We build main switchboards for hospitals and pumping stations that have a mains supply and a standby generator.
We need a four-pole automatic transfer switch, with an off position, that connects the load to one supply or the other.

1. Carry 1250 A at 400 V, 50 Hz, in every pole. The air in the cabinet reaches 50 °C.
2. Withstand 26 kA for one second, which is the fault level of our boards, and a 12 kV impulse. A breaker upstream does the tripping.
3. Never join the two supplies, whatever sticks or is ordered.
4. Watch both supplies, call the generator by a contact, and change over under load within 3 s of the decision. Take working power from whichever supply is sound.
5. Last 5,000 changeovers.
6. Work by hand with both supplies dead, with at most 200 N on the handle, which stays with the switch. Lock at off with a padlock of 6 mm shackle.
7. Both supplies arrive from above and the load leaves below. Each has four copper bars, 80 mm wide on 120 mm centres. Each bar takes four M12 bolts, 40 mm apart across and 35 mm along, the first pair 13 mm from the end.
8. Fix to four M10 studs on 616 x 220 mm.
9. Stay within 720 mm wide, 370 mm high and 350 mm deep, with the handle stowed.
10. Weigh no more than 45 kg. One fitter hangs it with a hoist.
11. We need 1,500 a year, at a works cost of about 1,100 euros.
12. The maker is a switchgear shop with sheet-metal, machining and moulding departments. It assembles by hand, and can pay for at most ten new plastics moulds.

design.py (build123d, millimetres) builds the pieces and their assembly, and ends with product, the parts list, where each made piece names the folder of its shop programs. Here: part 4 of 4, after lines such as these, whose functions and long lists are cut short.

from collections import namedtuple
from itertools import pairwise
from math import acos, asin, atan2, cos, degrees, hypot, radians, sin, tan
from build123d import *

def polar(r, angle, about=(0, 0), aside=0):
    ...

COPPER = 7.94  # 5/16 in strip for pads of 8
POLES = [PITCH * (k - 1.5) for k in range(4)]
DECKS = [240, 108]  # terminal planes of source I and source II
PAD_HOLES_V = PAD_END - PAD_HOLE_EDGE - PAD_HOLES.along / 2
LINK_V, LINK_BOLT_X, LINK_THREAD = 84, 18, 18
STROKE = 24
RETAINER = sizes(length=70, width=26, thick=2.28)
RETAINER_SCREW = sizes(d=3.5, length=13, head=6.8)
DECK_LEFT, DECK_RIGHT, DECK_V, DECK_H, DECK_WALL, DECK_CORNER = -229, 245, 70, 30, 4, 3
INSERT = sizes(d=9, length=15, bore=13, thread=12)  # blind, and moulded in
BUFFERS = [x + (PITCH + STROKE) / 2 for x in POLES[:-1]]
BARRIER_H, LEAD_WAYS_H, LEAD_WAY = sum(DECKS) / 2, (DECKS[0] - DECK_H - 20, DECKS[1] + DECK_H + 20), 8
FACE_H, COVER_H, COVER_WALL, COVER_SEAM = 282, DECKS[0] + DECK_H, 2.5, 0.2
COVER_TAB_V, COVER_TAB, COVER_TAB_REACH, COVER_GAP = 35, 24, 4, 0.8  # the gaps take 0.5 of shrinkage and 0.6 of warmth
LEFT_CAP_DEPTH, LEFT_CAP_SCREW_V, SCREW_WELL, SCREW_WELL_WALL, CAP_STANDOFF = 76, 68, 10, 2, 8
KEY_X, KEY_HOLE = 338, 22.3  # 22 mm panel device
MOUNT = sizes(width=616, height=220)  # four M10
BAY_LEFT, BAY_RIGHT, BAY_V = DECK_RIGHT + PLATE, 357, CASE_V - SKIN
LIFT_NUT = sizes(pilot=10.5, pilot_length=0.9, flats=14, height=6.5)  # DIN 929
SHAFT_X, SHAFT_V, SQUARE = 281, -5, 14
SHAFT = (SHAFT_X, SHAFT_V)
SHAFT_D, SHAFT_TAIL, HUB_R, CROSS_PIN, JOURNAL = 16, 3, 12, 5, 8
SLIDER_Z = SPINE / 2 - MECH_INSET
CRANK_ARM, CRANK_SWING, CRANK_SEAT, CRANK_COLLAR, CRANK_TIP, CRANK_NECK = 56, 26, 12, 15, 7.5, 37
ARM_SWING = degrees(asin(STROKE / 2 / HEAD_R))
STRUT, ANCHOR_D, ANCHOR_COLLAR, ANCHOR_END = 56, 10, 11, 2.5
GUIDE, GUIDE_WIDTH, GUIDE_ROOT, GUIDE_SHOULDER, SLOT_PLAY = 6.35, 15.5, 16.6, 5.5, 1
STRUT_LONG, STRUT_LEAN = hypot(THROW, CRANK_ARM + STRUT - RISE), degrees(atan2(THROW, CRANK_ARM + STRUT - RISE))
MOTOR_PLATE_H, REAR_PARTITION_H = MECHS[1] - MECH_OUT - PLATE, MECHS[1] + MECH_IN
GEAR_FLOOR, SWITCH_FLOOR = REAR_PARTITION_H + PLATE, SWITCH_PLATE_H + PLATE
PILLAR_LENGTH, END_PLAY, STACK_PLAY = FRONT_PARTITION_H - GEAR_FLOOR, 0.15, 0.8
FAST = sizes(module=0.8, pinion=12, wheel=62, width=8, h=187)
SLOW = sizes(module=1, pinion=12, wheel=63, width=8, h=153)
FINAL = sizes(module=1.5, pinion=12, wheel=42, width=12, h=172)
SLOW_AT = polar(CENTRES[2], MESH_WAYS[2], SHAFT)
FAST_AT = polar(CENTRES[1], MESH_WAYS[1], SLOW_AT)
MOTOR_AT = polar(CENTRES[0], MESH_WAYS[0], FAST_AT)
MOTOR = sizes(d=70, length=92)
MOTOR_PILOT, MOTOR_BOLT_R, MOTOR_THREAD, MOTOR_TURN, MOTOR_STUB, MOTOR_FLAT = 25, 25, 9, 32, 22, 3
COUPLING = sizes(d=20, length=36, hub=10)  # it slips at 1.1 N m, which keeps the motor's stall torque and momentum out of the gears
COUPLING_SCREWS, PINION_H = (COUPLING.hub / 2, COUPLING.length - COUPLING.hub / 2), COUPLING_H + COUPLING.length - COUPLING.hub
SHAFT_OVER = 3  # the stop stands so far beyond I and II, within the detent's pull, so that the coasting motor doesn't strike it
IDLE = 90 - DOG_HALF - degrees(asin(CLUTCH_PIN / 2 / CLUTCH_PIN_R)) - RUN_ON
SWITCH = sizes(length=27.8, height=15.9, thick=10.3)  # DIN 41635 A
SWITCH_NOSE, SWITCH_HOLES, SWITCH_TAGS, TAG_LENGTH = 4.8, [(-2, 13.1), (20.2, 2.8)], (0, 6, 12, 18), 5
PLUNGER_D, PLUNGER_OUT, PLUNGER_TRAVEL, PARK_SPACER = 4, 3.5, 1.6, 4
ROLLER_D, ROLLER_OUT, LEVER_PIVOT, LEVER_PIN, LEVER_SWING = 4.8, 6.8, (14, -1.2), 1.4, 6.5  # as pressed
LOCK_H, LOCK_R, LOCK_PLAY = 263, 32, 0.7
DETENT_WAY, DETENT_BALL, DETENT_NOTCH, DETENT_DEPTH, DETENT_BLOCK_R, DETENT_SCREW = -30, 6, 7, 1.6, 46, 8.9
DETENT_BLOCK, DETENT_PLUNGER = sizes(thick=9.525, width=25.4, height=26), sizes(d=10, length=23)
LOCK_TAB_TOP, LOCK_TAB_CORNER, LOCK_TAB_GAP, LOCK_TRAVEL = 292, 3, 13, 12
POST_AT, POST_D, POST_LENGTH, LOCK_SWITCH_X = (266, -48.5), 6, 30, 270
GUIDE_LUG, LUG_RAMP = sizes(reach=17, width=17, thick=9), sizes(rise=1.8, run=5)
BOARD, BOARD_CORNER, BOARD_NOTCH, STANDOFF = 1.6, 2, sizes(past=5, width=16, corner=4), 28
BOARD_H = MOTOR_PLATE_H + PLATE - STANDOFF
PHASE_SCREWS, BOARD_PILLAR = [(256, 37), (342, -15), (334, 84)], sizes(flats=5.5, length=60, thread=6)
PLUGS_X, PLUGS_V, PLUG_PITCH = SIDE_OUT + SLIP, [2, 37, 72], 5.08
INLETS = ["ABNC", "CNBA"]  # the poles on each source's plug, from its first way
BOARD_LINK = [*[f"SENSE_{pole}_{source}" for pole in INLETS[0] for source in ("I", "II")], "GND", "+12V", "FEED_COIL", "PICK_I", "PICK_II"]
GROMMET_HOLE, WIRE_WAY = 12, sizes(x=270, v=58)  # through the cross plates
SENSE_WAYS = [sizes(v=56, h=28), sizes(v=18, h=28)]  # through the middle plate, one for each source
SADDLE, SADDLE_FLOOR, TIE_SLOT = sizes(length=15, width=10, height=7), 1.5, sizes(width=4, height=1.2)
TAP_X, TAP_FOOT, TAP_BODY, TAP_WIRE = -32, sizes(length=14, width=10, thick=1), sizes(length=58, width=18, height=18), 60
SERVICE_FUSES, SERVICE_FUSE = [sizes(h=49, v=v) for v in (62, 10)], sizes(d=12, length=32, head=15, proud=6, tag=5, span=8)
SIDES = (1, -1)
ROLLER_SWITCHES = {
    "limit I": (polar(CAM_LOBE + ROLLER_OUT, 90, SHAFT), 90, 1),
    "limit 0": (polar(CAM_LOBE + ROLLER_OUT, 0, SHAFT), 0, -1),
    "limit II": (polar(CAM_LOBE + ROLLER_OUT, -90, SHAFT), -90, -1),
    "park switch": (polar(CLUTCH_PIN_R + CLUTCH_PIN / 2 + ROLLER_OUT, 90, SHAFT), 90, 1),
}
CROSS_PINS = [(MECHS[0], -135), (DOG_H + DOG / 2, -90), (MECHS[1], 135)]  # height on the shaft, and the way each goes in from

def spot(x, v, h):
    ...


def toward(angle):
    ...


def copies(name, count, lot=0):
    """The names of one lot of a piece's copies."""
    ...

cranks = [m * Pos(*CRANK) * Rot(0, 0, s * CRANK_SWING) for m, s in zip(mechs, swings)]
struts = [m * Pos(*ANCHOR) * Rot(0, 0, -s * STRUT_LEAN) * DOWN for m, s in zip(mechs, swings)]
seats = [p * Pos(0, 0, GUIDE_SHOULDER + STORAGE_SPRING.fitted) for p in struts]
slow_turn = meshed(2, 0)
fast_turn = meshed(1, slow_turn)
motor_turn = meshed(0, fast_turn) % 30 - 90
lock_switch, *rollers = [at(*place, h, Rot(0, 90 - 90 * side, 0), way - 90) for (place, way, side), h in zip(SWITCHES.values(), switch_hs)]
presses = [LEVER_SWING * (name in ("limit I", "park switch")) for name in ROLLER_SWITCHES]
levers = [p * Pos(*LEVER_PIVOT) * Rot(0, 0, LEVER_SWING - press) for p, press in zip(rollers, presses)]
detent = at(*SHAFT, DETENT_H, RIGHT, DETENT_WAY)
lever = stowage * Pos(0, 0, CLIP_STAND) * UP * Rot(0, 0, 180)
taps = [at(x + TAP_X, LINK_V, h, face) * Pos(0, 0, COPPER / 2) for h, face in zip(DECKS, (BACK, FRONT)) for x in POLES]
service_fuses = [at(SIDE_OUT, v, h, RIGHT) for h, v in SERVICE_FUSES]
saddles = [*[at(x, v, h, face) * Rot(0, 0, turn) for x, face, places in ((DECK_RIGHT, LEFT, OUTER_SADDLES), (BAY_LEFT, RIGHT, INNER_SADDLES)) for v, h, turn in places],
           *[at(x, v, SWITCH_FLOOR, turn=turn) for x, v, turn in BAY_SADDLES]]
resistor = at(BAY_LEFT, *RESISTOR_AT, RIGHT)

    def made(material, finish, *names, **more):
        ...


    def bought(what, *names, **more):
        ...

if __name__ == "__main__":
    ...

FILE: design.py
    def locked(screw, *names, **more):
        return bought(f"{screw} with locking patch", *names, **more)

    def thread(male, d, pitch, start, end):
        return {"male": male, "d": d, "pitch": pitch, "from": list(start), "to": list(end)}

    def put(names, way=None, travel=40):
        return {"put": [names] if isinstance(names, str) else names, **({"from": way, "travel": travel} if way else {})}

    def group(name, *steps):
        return {"group": name, "steps": list(steps)}

    def on_saddles(*numbers):
        places = {n: saddles[n - 1] * Pos(0, 0, SADDLE.height + 2.5) for n in numbers}
        return {f"s{n}": {"tie": f"Tie saddle-{n}", "at": list(p.position), "along": list(Plane(p).y_dir)} for n, p in places.items()}

    def on_board(ref, board="Control board-1", **more):
        return {"board": board, "ref": ref, **more}

    def soldered(name, out, **pins):
        return {"on": name, "by": "solder", "at": list(sum(pins.values(), Vector()) / len(pins)), "out": out, "pins": {pin: list(p) for pin, p in pins.items()}}

    front, back, left, right, above, below = [0, -1, 0], [0, 1, 0], [-1, 0, 0], [1, 0, 0], [0, 0, 1], [0, 0, -1]
    sources = ["I", "II"]
    partitions = ["Front partition-1", "Rear partition-1"]
    strut_ways = [list(Plane(p).z_dir) for p in struts]
    small = lambda *numbers: [f"Small bush-{n}" for n in numbers]
    bushes = {"Switch plate-1": ["Main bush-1", *small(1, 11)], "Front partition-1": ["Main bush-2", *small(2, 5, 6, 7, 12)],
              "Rear partition-1": ["Main bush-3", *small(4, 8, 9, 10, 14)], "Motor plate-1": ["Main bush-4", *small(3, 13)]}
    clinched = {"Switch plate-1": copies("Frame nut", 2) + copies("Frame nut", 2, 2), "Left bracket-1": copies("Cap standoff", 2),
                "Motor plate-1": copies("Frame nut", 2, 1) + copies("Frame nut", 2, 3) + copies("Standoff", 6)}

    tags = {end: soldered(name, list(Plane(p).y_dir), **{pin: (p * Pos(x, SWITCH.height + TAG_LENGTH)).position for pin, x in zip(("1", "2", "3", "4"), SWITCH_TAGS) if pin in used})
            for end, name, p, used in zip(("lock", "at1", "at0", "at2", "park"), ("Microswitch-1", *copies("Roller switch", 4)), (lock_switch, *rollers), ("34", *3 * ["1234"], "12"))}

    def source_leads(k):
        """From the four tap fuses through the barriers and a grommet of their own to a plug for the phase board; pole C goes by its panel fuse."""
        source, h, way, first, second = sources[k], LEAD_WAYS_H[k], SENSE_WAYS[k], f"s{2 * k + 1}", f"s{2 * k + 2}"
        clamps = {pole: {"on": name, "by": "ferrule", "at": list((p * Pos(TAP_WIRE, 0, TAP_BODY.height)).position), "out": list(Plane(p).z_dir)}
                  for pole, name, p in zip("abcn", copies("Tap fuse holder", 4, k), taps[4 * k:])}
        fuse = {pin: (service_fuses[k] * Pos(0, s * SERVICE_FUSE.span / 2, -SERVICE_FUSE.length - SERVICE_FUSE.tag)).position for pin, s in zip("12", SIDES)}
        forks = {"yb": spot(BUFFERS[1] - 6, LINK_V, h), "yc": spot(BUFFERS[2] - 6, LINK_V, h), "y": spot(BAY_LEFT + 8, *way)}
        wire = lambda net, start, end, colour, amps: [f"{net}_{source}", start, end, f"0.75 mm2 600 V silicone {colour}", amps]
        return {"name": f"Source {source} leads", "after": "Frame screw-8",
                "ends": {"board": on_board(f"J{k + 1}", "Phase board-1", fitted_in_place=True, keyed=f"coding key in way {k + 1}"), "fuse": soldered(f"Panel fuse holder-{k + 1}", left, **fuse), **clamps},
                "holds": {**on_saddles(2 * k + 1, 2 * k + 2), **{name: {"at": place, "along": right} for name, place in forks.items()}},
                "runs": [["b", 50, "yb"], ["c", 50, "yc"], ["y", 60, "board"], ["y", 78, "fuse"],
                         *[{"via": run, "cover": "sleeve"} for run in (
                             ["a", 172, spot(BUFFERS[0], LINK_V, h), "yb", 122, "yc", 133, first],
                             ["n", (65, 46)[k], first, (98, 95)[k], second, (75, 65)[k], spot(DECK_RIGHT - 4, *way), "y"])]],
                "wires": [wire("A", "a.1", f"board.{INLETS[k].index('A') + 1}", "brown", 0.01), wire("B", "b.1", f"board.{INLETS[k].index('B') + 1}", "black", 0.01),
                          wire("TAP", "c.1", "fuse.1", "grey", 0.7), wire("C", "fuse.2", f"board.{INLETS[k].index('C') + 1}", "grey", 0.7),
                          wire("N", "n.1", f"board.{INLETS[k].index('N') + 1}", "blue", 0.7)]}

    def deck_steps(k):
        n, source = k + 1, sources[k]
        loading = [step for lot, way in ((2 * k, front), (2 * k + 1, back)) for step in (
            put(copies("Bridge", 8, lot), way), put(copies("Contact spring", 8, lot), way), put(copies("Retainer", 4, lot), way),
            *([put(f"Flag-{n}", way)] if way == front else []), put(copies("Retainer screw", 8, lot), way))]
        return [
            group(f"carrier {source}", put(f"Carrier-{n}"), put(copies("Tail sleeve", 2, k), front), *loading),
            group(f"lid {source}", put(f"Deck lid-{n}"), put(copies("Buffer", 3, 2 * k + 1), back), put(f"Pane-{n}", front)),
            group(f"deck {source}", put(f"Deck base-{n}"), put(copies("Insert", 16, k), front), put(copies("Buffer", 3, 2 * k), front),
                  put(copies("Line terminal", 4, k) + copies("Load terminal", 4, k), front),
                  put(copies("Terminal washer", 16, k), front), put(copies("Terminal screw", 16, k), front),
                  {"put": [f"@carrier {source}"], "path": [[STROKE, 0, 0], [0, -60, 0]][k:]},
                  put(f"@lid {source}", front), put(copies("Tie washer", 6, k + 2), back), put(copies("Tie nut", 6, k), back),
                  put(copies("Tie washer", 6, k), front), put(copies("Tie bolt", 6, k), front, 70),
                  *[put(copies(name, 2, lot) + copies(name, 2, lot + 4), way) for lot, way in ((2 * k, front), (2 * k + 1, back)) for name in ("Deck washer", "Deck nut")],
                  *[put(copies(name, 4, k), (back, front)[k]) for name in ("Tap fuse holder", "Sense washer", "Sense screw")]),
        ]

    def mechanism_groups(k):
        n, source, outward, inward = k + 1, sources[k], (front, back)[k], (back, front)[k]
        return [
            group(f"disc {source}", put(f"Drive disc-{n}"), put(f"Drive pin-{n}", back)),
            group(f"strut {source}", put(f"Spring guide-{n}"), put(f"Spring anchor-{n}", outward),
                  put(f"Storage spring-{n}", strut_ways[k], 80), put(f"Spring seat-{n}", strut_ways[k])),
            # On the bench a vise pushes the guide's slot in between the cheeks' eyes, and the crank pin then cages the spring
            group(f"crank {source}", put(f"Crank axle-{n}"), put(f"Crank cheek-{2 * k + 1}", outward), put(f"Crank cheek-{2 * k + 2}", inward),
                  put(f"Interlock pin-{n}", back), put(f"@strut {source}", [-c for c in strut_ways[k]]), put(f"Crank pin-{n}", back)),
        ]

    def mechanism_steps(k):
        return [put([f"@crank {sources[k]}", f"@disc {sources[k]}"], back, 160), put(f"Cross pin-{2 * k + 1}", toward(CROSS_PINS[2 * k][1])), put(copies("Spacer", 4, k), back)]

    def clinch_steps(k):
        return [put(copies("Frame nut", 2, k), right, 10), put(copies("Frame nut", 2, k + 2), left, 10)]

    def saddle_steps(way, *numbers):
        return [put([f"{name}-{n}" for n in numbers], way, 15) for name in ("Tie saddle", "Saddle screw")]

    def earth_steps(k, inside, outside):
        return [put(f"Earth bolt-{k + 1}", inside), put(f"Earth nut-{2 * k + 1}", outside), put(f"Earth washer-{2 * k + 1}", outside),
                put(f"Earth washer-{2 * k + 2}", outside), put(f"Earth lock washer-{k + 1}", outside), put(f"Earth nut-{2 * k + 2}", outside)]

    product = {
        "name": "Four-pole 1250 A automatic transfer switch",
        "yearly": 1500,
        "pieces": {
            **made("BMC", "#d2d3d0 plastic", "Deck base", "Deck lid"),
            **made("SMC", "#8a3324 plastic", "Carrier"),
            **made("rubber FKM", "grey rubber", "Buffer"),
            **made("copper ETP", "silver", "Line terminal", "Load terminal", "Bridge"),
            **made("copper ETP", "tin", "Load link"),
            **made("spring steel", "spring steel", "Contact spring", "Storage spring", "Tab spring"),
            **made("steel DC01", "zinc steel", "Retainer"),
            **made("mild steel S235", "zinc steel", "Left bracket", "Middle plate", "Switch plate", "Front partition", "Rear partition", "Motor plate"),
            **made("mild steel S235", "#3f4650 paint", "Right bracket"),
            **made("steel DC01", "#445b66 paint", "Faceplate", "Case half"),
            **made("PC", "clear", "Pane"),
            **made("PC V0", "#d2d3d0 plastic", "Pole barrier", "Pad screen"),
            **made("PC", "#d4d4d4 plastic", "Flag"),
            **made("PC-ABS V0", "#dddee0 plastic", "Front cover"),
            **made("PC-ABS V0", "#28292b plastic", "Left cap", "Right cap"),
            **made("free-cutting steel 11SMnPb30", "zinc steel", "Pillar", "Spacer"),
            **made("sintered bronze", "bronze", "Main bush", "Small bush"),
            **made("steel C45", "zinc steel", "Main shaft", "Spring guide", "Handle hub", "Handle lever"),
            **made("steel C45", "blackened steel", "Drive disc", "Crank cheek", "Cantilever arm", "Slider", "Spring seat", "Lock disc",
                   "Crank axle", "Spring anchor", "Clutch dog", "Stop block"),
            **made("alloy steel 42CrMo4", "blackened steel", "Motor pinion", "Fast layshaft", "Slow layshaft", "Fast wheel", "Slow wheel", "Clutch wheel"),
            **made("acetal (POM)", "white plastic", "Limit cam"),
            **made("aluminium 6061-T6", "aluminium", "Pointer", "Detent block"),
            **made("aluminium 6061-T6", "#1c1d20 paint", "Padlock tab"),
            **made("FR4", "green plastic", "Control board", "Phase board"),

            **bought("permanent-magnet motor 220 V DC 90 W 2000 rpm, short duty, 70 x 92", "Motor", material="steel", finish="black paint", grams=1450,
                     threads=[thread(False, 5, 0.8, (*polar(MOTOR_BOLT_R, 90 * k), 0), (*polar(MOTOR_BOLT_R, 90 * k), -MOTOR_THREAD)) for k in range(4)]),
            **bought("permanent-magnet motor 220 V DC 90 W 2000 rpm, short duty, 70 x 92", "Motor shaft", material="steel", finish="steel", grams=16),
            **bought("microswitch 28 x 16 x 10, pin plunger, 1 NC + 1 NO, 250 V 5 A", "Microswitch", material="PBT-GF30", finish="black plastic", grams=6),
            **bought("microswitch 28 x 16 x 10, pin plunger, 1 NC + 1 NO, 250 V 5 A", "Switch plunger", material="PBT-GF30", finish="red plastic", grams=0.2),
            **bought("microswitch 28 x 16 x 10, short roller lever, 1 NC + 1 NO, 250 V 5 A", "Roller switch", material="PBT-GF30", finish="black plastic", grams=6),
            **bought("microswitch 28 x 16 x 10, short roller lever, 1 NC + 1 NO, 250 V 5 A", "Roller lever", material="stainless steel", finish="stainless steel", grams=0.6),
            **bought("spring ball plunger M10 x 23, 20 to 40 N, with thread lock", "Detent plunger", material="steel", finish="blackened steel", grams=9,
                     threads=[thread(True, DETENT_PLUNGER.d, 1.5, (0, 0, DETENT_PLUNGER.length), (0, 0, 0))]),
            **bought("spring ball plunger M10 x 23, 20 to 40 N, with thread lock", "Detent ball", material="steel", finish="chrome", grams=1),
            **bought("key switch 22 mm, two positions, 250 V 2 A", "Key switch", material="zinc", finish="chrome", grams=35,
                     threads=[thread(True, 22, 1, (0, 0, 0), (0, 0, -12))]),
            **bought("key switch 22 mm, two positions, 250 V 2 A", "Key barrel", material="zinc", finish="chrome", grams=15),
            **bought("key switch 22 mm, two positions, 250 V 2 A", "Key contact block", material="PBT-GF30", finish="black plastic", grams=4),
            **bought("panel nut M22 x 1", "Key nut", material="brass", finish="nickel", grams=4, threads=[thread(False, 22, 1, (0, 0, 0), (0, 0, 3))]),
            **bought("pluggable terminal header 5.08, 6 ways, right-angle, 250 V 12 A", "Header", material="PA6", finish="#3c9a5a plastic", grams=3),
            **bought("pluggable terminal plug 5.08, 6 ways, 250 V 12 A", "Plug", material="PA6", finish="#3c9a5a plastic", grams=10),
            **bought("aluminium-housed resistor 47 ohm 50 W", "Brake resistor", material="aluminium", finish="brass", grams=30),
            **bought("blind knurled mould-in insert M6 x 15", "Insert", material="brass", finish="brass", grams=5,
                     threads=[thread(False, 6, 1, (0, 0, 0), (0, 0, INSERT.thread))]),
            **bought("knurled mould-in compression limiter for M6, 6.4 x 9 x 7.4", "Tail sleeve", material="steel", finish="zinc steel", grams=1.6),
            **bought("countersunk tapping screw DIN 7982 3.5 x 13", "Retainer screw", material="steel", finish="zinc steel", grams=0.8,
                     threads=[thread(True, RETAINER_SCREW.d, -1.3, (0, 0, -RETAINER.thick), (0, 0, -RETAINER_SCREW.length))]),
            **bought("weld nut DIN 929 M8", "Lifting nut", material="steel", finish="steel", grams=6,
                     threads=[thread(False, 8, 1.25, (0, 0, -LIFT_NUT.pilot_length), (0, 0, LIFT_NUT.height))]),
            **bought("rubber grommet, hole 12, bore 9", "Grommet", material="rubber", finish="black rubber", grams=0.6),
            **bought("cable tie saddle 15 x 10 for M3", "Tie saddle", material="PA6", finish="white plastic", grams=0.7),
            **bought("bar-mounting fuse holder with fuse link 10 x 38 gG 4 A 500 V, breaking 120 kA", "Tap fuse holder", material="PBT-GF30", finish="#c9cac6 plastic", grams=38),
            **bought("shock-safe panel fuse holder with ceramic fuse link 5 x 20 T 2 A H 250 V", "Panel fuse holder", material="PBT-GF30", finish="black plastic", grams=7,
                     threads=[thread(True, SERVICE_FUSE.d, 1, (0, 0, 0), (0, 0, -10))]),
            **bought("panel nut M12 x 1", "Fuse holder nut", material="PA6", finish="black plastic", grams=0.3, threads=[thread(False, 12, 1, (0, 0, 0), (0, 0, 3))]),
            **bought("flexible friction slip coupling 26 x 36, bores 8, set to 1.1 N m", "Coupling", material="steel", finish="steel", grams=85,
                     threads=[thread(False, 4, 0.7, (COUPLING.d / 2, 0, z), (JOURNAL / 2, 0, z)) for z in COUPLING_SCREWS]),
            **bought("wrapped bronze bush 16 x 18 x 12", "Wheel bush", material="bronze", finish="bronze", grams=5),
            **bought("parallel key DIN 6885 A 3 x 3 x 12", "Fast wheel key", material="steel", finish="steel", grams=0.8),
            **bought("parallel key DIN 6885 A 4 x 4 x 12", "Slow wheel key", material="steel", finish="steel", grams=1.4),
            **bought("circlip DIN 471 16 x 1", "Circlip", material="spring steel", finish="blackened steel", grams=1, flexible=True),
            **bought("conical spring washer DIN 6796 M8", "Link washer", "Earth lock washer", material="spring steel", finish="zinc steel", grams=3),
            **bought("conical spring washer DIN 6796 M6", "Terminal washer", material="spring steel", finish="zinc steel", grams=1.4),
            **bought("conical spring washer DIN 6796 M4", "Sense washer", material="spring steel", finish="zinc steel", grams=0.4),
            **bought("heavy coiled spring pin ISO 8748 5 x 24", "Cross pin", material="spring steel", finish="blackened steel", grams=2.8),
            **bought("heavy coiled spring pin ISO 8748 6 x 20", "Interlock pin", material="spring steel", finish="blackened steel", grams=3.3),
            **bought("heavy coiled spring pin ISO 8748 8 x 10", "Stop pin", material="spring steel", finish="blackened steel", grams=2.9),
            **bought("hardened dowel pin DIN 6325 8 x 36", "Crank pin", material="steel", finish="steel", grams=14),
            **bought("hardened dowel pin DIN 6325 8 x 20", "Drive pin", material="steel", finish="steel", grams=8),
            **bought("hardened dowel pin DIN 6325 10 x 20", "Clutch pin", material="steel", finish="steel", grams=12),
            **bought("spacer sleeve 6 x 4.2 x 30", "Tab post", material="brass", finish="nickel", grams=4),
            **bought("spacer sleeve 6 x 4.2 x 25", "Ear spacer", material="brass", finish="nickel", grams=3),
            **bought("spacer sleeve 14 x 8.2 x 5", "Arm spacer", material="brass", finish="brass", grams=4),
            **bought("nylon spacer 6 x 3.2 x 4", "Park spacer", material="PA6", finish="white plastic", grams=0.1),
            **bought("spring tool clip 14 mm", "Handle clip", material="spring steel", finish="zinc steel", grams=3, flexible=True),
            **bought("push-on lever grip 14.3 x 79", "Handle grip", material="PVC", finish="black plastic", grams=21),
            **bought("DIN6799 6", "Anchor clip"),
            **bought(f"STANDOFF M3x{STANDOFF}", "Standoff"),
            **bought("hexagon pillar M3 x 60, male and female", "Board pillar", material="brass", finish="nickel", grams=13,
                     threads=[thread(True, 3, 0.5, (0, 0, 0), (0, 0, -BOARD_PILLAR.thread)),
                              thread(False, 3, 0.5, (0, 0, BOARD_PILLAR.length), (0, 0, BOARD_PILLAR.length - BOARD_PILLAR.thread))]),
            **bought(f"STANDOFF M4x{CAP_STANDOFF}", "Cap standoff"), **bought("CLINCH M5", "Frame nut"),
            # Each snap shakes the switch, so a machine screw has either a conical washer or a locking patch
            **bought("ISO4762 M6x20", "Terminal screw"), **bought("ISO4762 M8x25", "Link bolt"), **bought("ISO7045 M4x8", "Sense screw"),
            **locked("ISO4762 M3x6", "Board screw", "Phase board screw"), **locked("ISO4762 M4x30", "Detent screw"), **locked("ISO4762 M5x10", "Motor screw"),
            **locked("ISO4762 M6x50", "Tie bolt"), **locked("ISO4762 M6x60", "Pillar screw"),
            **locked("ISO7380 M4x30", "Right cap screw"), **locked("ISO7380 M4x35", "Post screw"), **locked("ISO7380 M5x8", "Frame screw"),
            **locked("ISO7380 M6x12", "Slider screw"), **locked("ISO7380 M6x8", "Stop screw"), **locked("ISO7380 M6x16", "Deck bolt"),
            **locked("ISO7045 M3x6", "Resistor screw", "Saddle screw"), **locked("ISO7045 M3x14", "Switch screw"), **locked("ISO7045 M3x20", "Park screw"),
            **locked("ISO7045 M4x5", "Clip screw"), **locked("ISO7045 M4x8", "Left cap screw"), **locked("ISO7045 M4x6", "Case screw", "Face screw", "Screen screw", finish="blackened steel"),
            **locked("ISO4026 M4x6", "Coupling screw"), **locked("ISO4026 M4x10", "Pointer screw"),
            **bought("ISO4017 M8x25", "Earth bolt"), **bought("ISO4032 M8", "Earth nut"), **bought("ISO4032 M6", "Tie nut", "Deck nut"),
            **bought("ISO7089 M8", "Earth washer"), **bought("ISO7089 M6", "Tie washer", "Deck washer", "Pillar washer"), **bought("ISO7089 M4", "Post washer"),
        },
        "bodies": {
            "frame": ["Left bracket-1"],
            "rotor": ["Motor shaft-1", "Motor pinion-1", "Coupling-1", *copies("Coupling screw", 2)],
            "fast layshaft": ["Fast layshaft-1", "Fast wheel key-1", "Fast wheel-1"],
            "slow layshaft": ["Slow layshaft-1", "Slow wheel key-1", "Slow wheel-1"],
            "clutch wheel": ["Clutch wheel-1", "Wheel bush-1", "Clutch pin-1"],
            "main shaft": ["Main shaft-1", "Clutch dog-1", "Limit cam-1", "Lock disc-1", "Pointer-1", "Pointer screw-1",
                           *copies("Circlip", 4), *copies("Cross pin", 3), *copies("Drive disc", 2), *copies("Drive pin", 2)],
            **{name: names for k, source in enumerate(sources) for name, names in {
                f"crank {source}": [f"Crank axle-{k + 1}", f"Crank pin-{k + 1}", f"Interlock pin-{k + 1}", f"Arm spacer-{k + 1}", *copies("Crank cheek", 2, k)],
                f"arm {source}": [f"Cantilever arm-{k + 1}"],
                f"guide {source}": [f"Spring guide-{k + 1}", f"Spring anchor-{k + 1}", f"Anchor clip-{k + 1}"],
                f"seat {source}": [f"Spring seat-{k + 1}", f"Storage spring-{k + 1}"],  # only the spring's near end moves with the seat
                # The bridges float on their springs, and sink onto the floors of their slots as they leave the fingers
                f"carrier {source}": [f"Carrier-{k + 1}", f"Slider-{k + 1}", f"Flag-{k + 1}", *copies("Slider screw", 2, k), *copies("Bridge", 16, k),
                                      *copies("Contact spring", 16, k), *copies("Retainer", 8, k), *copies("Retainer screw", 16, k), *copies("Tail sleeve", 2, k)],
            }.items()},
            "padlock tab": ["Padlock tab-1"],
            "key barrel": ["Key barrel-1"],
            "detent ball": ["Detent ball-1"],
            "lock switch plunger": ["Switch plunger-1"],
            **{f"{name} lever": [f"Roller lever-{k + 1}"] for k, name in enumerate(ROLLER_SWITCHES)},
        },
        "joins": [
            *[[name, f"Deck base-{k + 1}", "overmould"] for k in range(2) for name in copies("Insert", 16, k)],
            *[[name, f"Carrier-{k + 1}", "overmould"] for k in range(2) for name in copies("Tail sleeve", 2, k)],
            # The buffers are pushed on over the walls' draft, and the carrier's spine keeps them down
            *[[name, f"Deck {half}-{k + 1}", "press"] for k in range(2) for lot, half in enumerate(("base", "lid")) for name in copies("Buffer", 3, 2 * k + lot)],
            *[[f"Pane-{n}", f"Deck lid-{n}", "glue"] for n in (1, 2)],
            *[[f"Flag-{k + 1}", copies("Retainer", 8, k)[0], "glue"] for k in range(2)],
            *[[name, plate, "press"] for plate, names in (*bushes.items(), *clinched.items()) for name in names],
            *[[f"{name}-{k + 1}", cheek, "press"] for k in range(2) for name in ("Crank axle", "Crank pin", "Interlock pin") for cheek in copies("Crank cheek", 2, k)],
            *[[f"{pin}-{n}", f"{eye}-{n}", "press"] for pin, eye in (("Drive pin", "Drive disc"), ("Spring anchor", "Spring guide")) for n in (1, 2)],
            *[[pin, name, "press"] for pin, hub in zip(copies("Cross pin", 3), ("Drive disc-1", "Clutch dog-1", "Drive disc-2")) for name in (hub, "Main shaft-1")],
            ["Fast wheel-1", "Fast layshaft-1", "press"], ["Slow wheel-1", "Slow layshaft-1", "press"],
            ["Wheel bush-1", "Clutch wheel-1", "press"], ["Clutch pin-1", "Clutch wheel-1", "press"],
            ["Stop pin-1", "Stop block-1", "press"], ["Stop pin-1", "Front partition-1", "press"],
            *[[name, "Control board-1", "solder"] for name in copies("Header", 3)],
            *[[f"Plug-{n}", f"Header-{n}", "press"] for n in (1, 2, 3)],  # held by their contact springs, and pulled by hand
            *[[name, "Handle lever-1", "clamp"] for name in copies("Handle clip", 2)],
            ["Handle grip-1", "Handle lever-1", "press"], ["Handle lever-1", "Handle hub-1", "press"],
            ["Lifting nut-1", "Left bracket-1", "weld"], ["Lifting nut-2", "Right bracket-1", "weld"],
        ],
        "joints": [
            {"name": "transfer", "type": "hinge", "on": "frame", "moves": "clutch wheel", "at": spot(*SHAFT, FINAL.h + 6), "axis": back, "range": [-180 - IDLE, 180 + IDLE]},
            {"name": "slow layshaft", "type": "hinge", "on": "frame", "moves": "slow layshaft", "at": spot(*SLOW_AT, GEAR_FLOOR), "axis": back},
            {"name": "fast layshaft", "type": "hinge", "on": "frame", "moves": "fast layshaft", "at": spot(*FAST_AT, GEAR_FLOOR), "axis": back},
            {"name": "motor", "type": "hinge", "on": "frame", "moves": "rotor", "at": spot(*MOTOR_AT, MOTOR_PLATE_H), "axis": back},
            {"name": "selector", "type": "hinge", "on": "frame", "moves": "main shaft", "at": spot(*SHAFT, SWITCH_FLOOR), "axis": back, "range": [-SHAFT_OVER, 180 + SHAFT_OVER],
             "holds_by": ["Detent ball-1", "Lock disc-1"]},
            *[joint for k, source in enumerate(sources) for joint in (
                {"name": f"crank {source}", "type": "hinge", "on": "frame", "moves": f"crank {source}", "at": list(cranks[k].position), "axis": front, "range": [0, 2 * CRANK_SWING]},
                {"name": f"strut {source}", "type": "hinge", "on": "frame", "moves": f"guide {source}", "at": list(struts[k].position), "axis": back, "range": [0, 2 * STRUT_LEAN]},
                {"name": f"charge {source}", "type": "slide", "on": f"guide {source}", "moves": f"seat {source}", "at": list(seats[k].position), "axis": strut_ways[k],
                 "range": [STRUT - STRUT_LONG, 0]},
                {"name": f"arm {source}", "type": "hinge", "on": "frame", "moves": f"arm {source}", "at": list((cranks[k] * Pos(0, 0, SLIDER_Z)).position), "axis": front,
                 "range": [0, 2 * ARM_SWING]},
                {"name": f"contacts {source}", "type": "slide", "on": "frame", "moves": f"carrier {source}", "at": spot(0, 0, DECKS[k]), "axis": (right, left)[k], "range": [0, STROKE]},
            )],
            {"name": "padlock", "type": "slide", "on": "frame", "moves": "padlock tab", "at": spot(*POST_AT, SWITCH_FLOOR), "axis": front, "range": [0, LOCK_TRAVEL],
             "after": {"transfer": 90 + IDLE}},
            {"name": "key", "type": "hinge", "on": "frame", "moves": "key barrel", "at": spot(KEY_X, SHAFT_V, FACE_H), "axis": front, "range": [0, 90],
             "holds_by": ["Key switch-1", "Key barrel-1"]},
            {"name": "detent", "type": "slide", "on": "frame", "moves": "detent ball", "at": list((detent * Pos(0, 0, LOCK_R)).position), "axis": toward(DETENT_WAY), "range": [0, 2]},
            {"name": "lock switch", "type": "slide", "on": "frame", "moves": "lock switch plunger", "at": list(lock_switch.position), "axis": below,
             "range": [-PLUNGER_TRAVEL, 0.4]},
            *[{"name": name, "type": "hinge", "on": "frame", "moves": f"{name} lever", "at": list(p.position), "axis": list(-Plane(p).z_dir), "range": [-press, LEVER_SWING + 2 - press]}
              for name, p, press in zip(ROLLER_SWITCHES, levers, presses)],
        ],
        "stops": [
            *[{"joint": "selector", "at": end, "between": ["Clutch dog-1", "Stop block-1"]} for end in (-SHAFT_OVER, 180 + SHAFT_OVER)],
            *[{"joint": f"crank {source}", "at": end, "between": [f"Crank pin-{k + 1}", partitions[k]]} for k, source in enumerate(sources) for end in (0, 2 * CRANK_SWING)],
            *[{"joint": f"contacts {source}", "at": end, "between": [f"Carrier-{k + 1}", copies("Buffer", 6, k)[0]]} for k, source in enumerate(sources) for end in (0, STROKE)],
            {"joint": "padlock", "at": 0, "between": ["Padlock tab-1", "Switch plate-1"]},
            {"joint": "padlock", "at": LOCK_TRAVEL, "between": ["Padlock tab-1", "Faceplate-1"]},
        ],
        "couples": [
            {"follows": "slow layshaft", "drive": "transfer", "ratio": -FINAL.wheel / FINAL.pinion, "between": ["Slow layshaft-1", "Clutch wheel-1"]},
            {"follows": "fast layshaft", "drive": "slow layshaft", "ratio": -SLOW.wheel / SLOW.pinion, "between": ["Fast layshaft-1", "Slow wheel-1"]},
            {"follows": "motor", "drive": "fast layshaft", "ratio": -FAST.wheel / FAST.pinion, "between": ["Motor pinion-1", "Fast wheel-1"]},
            # The stroke follows the sine of the arm's angle, within 0.05 of this ratio
            *[{"follows": f"contacts {source}", "drive": f"arm {source}", "ratio": STROKE / 2 / ARM_SWING, "between": [f"Slider-{k + 1}", f"Cantilever arm-{k + 1}"]}
              for k, source in enumerate(sources)],
        ],
        "followers": [
            {"joint": "selector", "between": ["Clutch dog-1", "Clutch pin-1"], "pushed": True},
            # The shaft pushes a crank past dead centre, and on opening helps it through the first 4 of the wipe; then the spring throws crank, arm and contacts ahead of it
            *[{"joint": f"crank {source}", "between": [f"Crank cheek-{2 * k + 1}", f"Drive pin-{k + 1}"], "pushed": True} for k, source in enumerate(sources)],
            *[{"joint": f"arm {source}", "between": [f"Cantilever arm-{k + 1}", f"Crank pin-{k + 1}"], "pushed": True} for k, source in enumerate(sources)],
            *[{"joint": f"strut {source}", "between": [f"Spring guide-{k + 1}", f"Crank pin-{k + 1}"], "pushed": True} for k, source in enumerate(sources)],
            *[{"joint": f"charge {source}", "between": [f"Spring seat-{k + 1}", f"Crank cheek-{2 * k + 1}"], "toward": 1} for k, source in enumerate(sources)],
            {"joint": "detent", "between": ["Detent ball-1", "Lock disc-1"], "toward": -1},
            {"joint": "lock switch", "between": ["Switch plunger-1", "Padlock tab-1"], "toward": -1},
            *[{"joint": name, "between": [f"Roller lever-{k + 1}", cam], "toward": -1} for k, (name, cam) in enumerate(zip(ROLLER_SWITCHES, ["Limit cam-1"] * 3 + ["Clutch pin-1"]))],
        ],
        "springs": [
            *[{"copy": f"Storage spring-{k + 1}", "from": [f"guide {source}", list((struts[k] * Pos(0, 0, GUIDE_SHOULDER)).position)],
               "to": [f"seat {source}", list(seats[k].position)]} for k, source in enumerate(sources)],
            {"copy": "Tab spring-1", "from": ["padlock tab", spot(*POST_AT, SWITCH_FLOOR + GUIDE_LUG.thick)], "to": ["frame", spot(*POST_AT, SWITCH_FLOOR + POST_LENGTH)]},
        ],
        # Main circuit: 400 V, 1250 A, 12 kV impulse, from each line terminal through four bridges to its load terminal; the load links join the decks.
        # Poles A and B are only measured. C and N also supply 230 V, 0.7 A, through a 2 A panel fuse that the tap fuse backs up.
        # Motor: 207 V DC (the mean of the rectified supply), 0.6 A, or 1.5 A while its coupling slips, from a sound source, by the feed leads, rectifier and reversing relays; at rest it lies across the brake resistor.
        # Three limit switches, park switch, lock switch and key switch: 12 V, 0.2 A to the relay coils, by one loom through the grommets.
        # Remote orders, and the limit switches' second circuits as position contacts: 30 V, 1 A at the three plugs. Earth: an M8 stud on each bracket.
        "harnesses": [
            source_leads(0), source_leads(1),
            {"name": "Feed leads", "after": "Board pillar-3",
             "ends": {"out": on_board("J4", "Phase board-1"), "in": on_board("J1", keyed="red housing")},
             "runs": [["out", 76, "in"]],
             "wires": [["L", "out.1", "in.1", "0.75 mm2 600 V silicone brown", 0.7], ["N", "out.2", "in.2", "0.75 mm2 600 V silicone blue", 0.7]]},
            {"name": "Board link", "after": "Board pillar-3",
             "ends": {"out": on_board("J3", "Phase board-1"), "in": on_board("J2")},
             "runs": [["out", 88, spot(278, 40, 54), spot(274, 14, 46), "in"]],
             "wires": [[net, f"out.{pin}", f"in.{pin}", "AWG24 grey", 0.25] for pin, net in enumerate(BOARD_LINK, 1)]},
            {"name": "Motor leads", "after": "Board screw-3",
             "ends": {"j3": on_board("J3", keyed="blue housing"),
                      "motor": {"on": "Motor-1", "by": "lead", "at": spot(*polar(MOTOR.d / 2, 45, MOTOR_AT), MOTOR_PLATE_H - MOTOR.length + 8),
                                "out": toward(45), "row": toward(135), "pitch": 3}},
             "runs": [["motor", 50, "j3"]],
             "wires": [["MOTOR_A", "j3.1", "motor.1", "0.75 mm2 red", 0.6], ["MOTOR_B", "j3.2", "motor.2", "0.75 mm2 black", 0.6]]},
            {"name": "Brake leads", "after": "Board screw-3",
             "ends": {"j4": on_board("J4", keyed="black housing"),
                      **{end: {"on": "Brake resistor-1", "by": "solder", "at": list((resistor * Pos(0, y, 9)).position), "out": right} for end, y in (("upper", 32), ("lower", -32))}},
             "holds": on_saddles(5),
             "runs": [["upper", 85, "j4"], ["lower", 58, "s5", 92, spot(275, -26, 56), spot(300, -14, 46), "j4"]],
             "wires": [["DC_PLUS", "j4.1", "upper.1", "0.75 mm2 silicone white", 0.6], ["BRAKE", "j4.2", "lower.1", "0.75 mm2 silicone white", 0.6]]},
            {"name": "Switch loom", "after": "Board screw-3",
             "ends": {"j8": on_board("J8"), **tags,
                      "key": soldered("Key contact block-1", right, **{pin: Vector(spot(KEY_X + 1.5, SHAFT_V + v, FACE_H - 25.5)) for pin, v in (("COM", 4), ("NO", -4))})},
             "holds": {**on_saddles(*range(6, 11)), "fork": {"at": spot(*WIRE_WAY, GEAR_FLOOR + 20), "along": front}},
             "runs": [["j8", 34, "s6"], ["fork", 38, "park"],
                      {"via": ["s6", 145, spot(*WIRE_WAY, BOARD_H), spot(*WIRE_WAY, MOTOR_PLATE_H - 3), "fork", 115, spot(*WIRE_WAY, SWITCH_FLOOR + 3), "s7"], "cover": "braid"},
                      ["s7", 80, "s8", 72, spot(352, SHAFT_V, 250), "s9", 40, "s10", 60, spot(295, -88, 252), "lock"],
                      ["s7", 45, spot(306, 58, 255), "at1"], ["s8", 34, "at0"], ["s10", 38, "at2"], ["s7", 120, spot(330, 40, 270), spot(352, 12, 268), "key"]],
             "wires": [*[["+12V", start, end, "AWG24 red", 0.2] for start, end in pairwise(("j8.10", "park.1", "at1.1", "at0.1", "at2.1", "lock.3"))],
                       ["AT_I", "j8.9", "at1.2", "AWG24 white", 0.01], ["AT_0", "j8.8", "at0.2", "AWG24 grey", 0.01],
                       ["AT_II", "j8.7", "at2.2", "AWG24 violet", 0.01], ["PARKED", "j8.6", "park.2", "AWG24 yellow", 0.01],
                       ["UNLOCKED", "lock.4", "key.COM", "AWG24 orange", 0.2], ["ENABLE", "j8.5", "key.NO", "AWG24 orange", 0.2],
                       *[["SHOW", start, end, "AWG24 black", 1] for start, end in pairwise(("j8.4", "at1.3", "at0.3", "at2.3"))],
                       ["SHOW_I", "j8.3", "at1.4", "AWG24 brown", 1], ["SHOW_0", "j8.2", "at0.4", "AWG24 pink", 1], ["SHOW_II", "j8.1", "at2.4", "AWG24 blue", 1]]},
        ],
        # 0.43 N m at 2000 rpm through 95 : 1, at 88 %; the slip coupling sets the peak
        "drives": [{"joint": "transfer", "by": ["Motor-1", "Motor shaft-1"], "rated": 36, "peak": 90, "speed": 126, "brake": False}],
        "order": [
            *deck_steps(0), *deck_steps(1), *mechanism_groups(0), *mechanism_groups(1),
            group("switch plate", put("Switch plate-1"), *clinch_steps(0), put(["Main bush-1", "Grommet-1"], front), put(small(1, 11), back)),
            group("front partition", put("Front partition-1"), put([*small(2), "Grommet-2"], front),
                  put(["Main bush-2", *small(5, 6, 7, 12), "Stop block-1", *copies("Park spacer", 2)], back), put("Stop pin-1", front), put(copies("Stop screw", 2), front),
                  put(["Roller switch-4", "Roller lever-4"], back), put(copies("Park screw", 2), back)),
            group("rear partition", put("Rear partition-1"), put(["Main bush-3", *small(4)], back), put([*small(8, 9, 10, 14), "Grommet-3"], front)),
            group("motor plate", put("Motor plate-1"), *clinch_steps(1), put([*copies("Standoff", 6), *small(3, 13), "Grommet-4"], front), put("Main bush-4", back),
                  put(["Motor-1", "Motor shaft-1"], back), put(copies("Motor screw", 4), front), put("Coupling-1", front), put("Coupling screw-1", toward(motor_turn), 10)),
            group("fast layshaft", put("Fast layshaft-1"), put("Fast wheel key-1", toward(fast_turn)), put("Fast wheel-1", front)),
            group("slow layshaft", put("Slow layshaft-1"), put("Slow wheel key-1", toward(slow_turn)), put("Slow wheel-1", back)),
            group("clutch wheel", put("Clutch wheel-1"), put(["Wheel bush-1", "Clutch pin-1"], front)),
            group("drive", put("@switch plate"), put("Main shaft-1", front, 160), put("Slider-1", back, 160),
                  put("Arm spacer-1", back), put("Cantilever arm-1", back, 160), *mechanism_steps(0),
                  put("@front partition", back, 120), put("Anchor clip-1", below), put(copies("Pillar", 4), back),
                  put(copies("Pillar washer", 4), front), put(copies("Pillar screw", 4), front, 70),
                  put("Clutch dog-1", back, 120), put("Cross pin-2", toward(CROSS_PINS[1][1])), put("@fast layshaft", back, 120),
                  put("@clutch wheel", back, 120), put("Circlip-1", back, 90), put("@slow layshaft", back, 120), put("Motor pinion-1", back),
                  put("Circlip-2", back, 70), put("@rear partition", back, 70), put("Circlip-3", back, 70), *mechanism_steps(1), put("Anchor clip-2", above),
                  put("Cantilever arm-2", back), put("Arm spacer-2", back), put("Slider-2", back),
                  put("@motor plate", back, 120), put(copies("Pillar washer", 4, 1), back), put(copies("Pillar screw", 4, 1), back, 70),
                  put("Circlip-4", back), put("Coupling screw-2", toward(motor_turn), 10)),
            group("detent", put("Detent block-1"), put(["Detent plunger-1", "Detent ball-1"], toward(DETENT_WAY))),
            group("board", put("Control board-1"), put(copies("Header", 3), back)),
            group("middle plate", put("Middle plate-1"), put(["Grommet-5", "Grommet-6"], left), put("Brake resistor-1", right), put(copies("Resistor screw", 2), right),
                  *saddle_steps(left, 1, 2, 3, 4), *saddle_steps(right, 5, 6)),
            group("right bracket", put("Right bracket-1"), put("Lifting nut-2", left), *earth_steps(1, left, right)),
            group("faceplate", put("Faceplate-1"), put(["Key switch-1", "Key contact block-1", "Key barrel-1"], front), put("Key nut-1", back)),
            # The front deck is lowered onto the links, so they never have to enter a gap
            group("decks", put("@deck II"), put(copies("Load link", 4), front), put(copies("Link washer", 8, 1), back), put(copies("Link bolt", 8, 1), back),
                  put(copies("Pole barrier", 3), front), put("@deck I", front, 80), put(copies("Link washer", 8), front), put(copies("Link bolt", 8), front)),
            group("handle", put("Handle lever-1"), put("Handle hub-1", list(-Plane(lever).z_dir)), put("Handle grip-1", list(Plane(lever).z_dir), 100)),

            put("Left bracket-1"), put("Lifting nut-1", right), put(copies("Cap standoff", 2), right), *earth_steps(0, right, left),
            put(copies("Handle clip", 2), left), put(copies("Clip screw", 2), left),
            put("@decks", right), put(copies("Deck bolt", 8), left), put("@middle plate", right, 60), put(copies("Deck bolt", 8, 1), right),
            put("@drive", right, 70), *[{"put": copies("Frame screw", 2, k), "path": [[-17, 0, 0], [0, y, 0]]} for k, y in enumerate((-70, 110))],
            put(copies("Slider screw", 2), front), put(copies("Slider screw", 2, 1), back),
            put("Limit cam-1", front, 70), put(["Microswitch-1", "Switch plunger-1"], front, 70),
            *[put([f"Roller switch-{n}", f"Roller lever-{n}"], front, 70) for n in (1, 2, 3)], put(copies("Switch screw", 8), front, 70),
            put(["Lock disc-1", "Padlock tab-1"], front, 70),
            put("Tab post-1", front), put("Tab spring-1", front), put("Post washer-1", front), put("Post screw-1", front),
            put("@detent", front), put(copies("Detent screw", 2), front),
            *saddle_steps(front, 7, 8, 9, 10),
            put("@right bracket", right), put(copies("Frame screw", 4, 1), right),
            {"put": ["@board"], "path": [[BAY_RIGHT - PLUGS_X - END_PLAY, 0, 0], [0, 2, 0], [0, 0, 130]]}, put(copies("Board screw", 3), back), put(copies("Plug", 3), right),
            put(copies("Panel fuse holder", 2), right), {"put": copies("Fuse holder nut", 2), "path": [[-35, 0, 0], [0, 60, 0]]},
            put(copies("Board pillar", 3), back), put("Phase board-1", back), put(copies("Phase board screw", 3), back),
            {"put": ["Front cover-1"], "path": [[COVER_TAB_REACH + 1, 0, 0], [0, -40, 0]]},
            put(copies("Ear spacer", 2), front), put("Right cap-1", front), put(copies("Right cap screw", 2), front),
            put("Left cap-1", left), put(copies("Left cap screw", 2), left),
            put("Case half-1", above, 110), put(copies("Case screw", 4), above), put("Case half-2", below, 110), put(copies("Case screw", 4, 1), below),
            put("@faceplate", front, 70), put("Face screw-1", above), put("Face screw-2", below), put(copies("Face screw", 2, 1), right),
            put("Pointer-1", front, 50), put("Pointer screw-1", below, 15), put("@handle", left),
            put(copies("Pad screen", 2), front, 70), put(copies("Screen screw", 2), left), put(copies("Screen screw", 2, 1), right),
        ],
        "show": [
            {"move": {"transfer": 90 + IDLE}, "seconds": 1.1},
            {"move": {"key": 90, "padlock": LOCK_TRAVEL}, "seconds": 0.6},
            {"move": {"key": 0, "padlock": 0}, "seconds": 0.6},
            {"move": {"transfer": 180 + IDLE}, "seconds": 1.1},
            {"move": {"transfer": -180 - IDLE}, "seconds": 3.4},
            {"move": {"transfer": 0}, "seconds": 1.8},
        ],
        "stands": False,
        "mounted": ["Left bracket-1", "Right bracket-1"],
        "spec": {
            "size": [642, 308, 332], "grams": 40000,
            "volts": 400, "amps": 1250, "hz": 50, "ka": 26, "bil_kv": 12, "watts_lost": 250, "cooling": "AN", "ip": 0,
            "work": [{"drive": "transfer", "by": "motor", "out": f"contacts {source}", "travel": STROKE, "newtons": 540, "rated": 36000} for source in sources],
            # A hand on the end of the lever; a fault of 55 kA peak on a pad and 150 of its bar
            "loads": [{"joint": "selector", "newton_metres": 75},
                      {"on": "Line terminal-2", "newtons": 1200, "way": right, "at": spot(POLES[1], PAD_HOLES_V, DECKS[0])}],
            "swap": {"pull": front, "grip": "Lifting nut-1", "release": "the pad screens' screws, four M10 bolts in the feet, and the pads' M12 bolts", "live": False, "tools": True},
            "mates": [*[[f"{kind} terminal-1", "bar end 80", spot(POLES[0], s * PAD_HOLES_V, DECKS[0] + COPPER / 2), front] for kind, s in zip(("Line", "Load"), SIDES)],
                      ["Earth bolt-1", "stud M8"], ["Earth bolt-2", "stud M8"], ["Faceplate-1", "22 mm hole"],
                      *[[f"{side} bracket-1", f"holes {MOUNT.height}"] for side in ("Left", "Right")]],
        },
    }
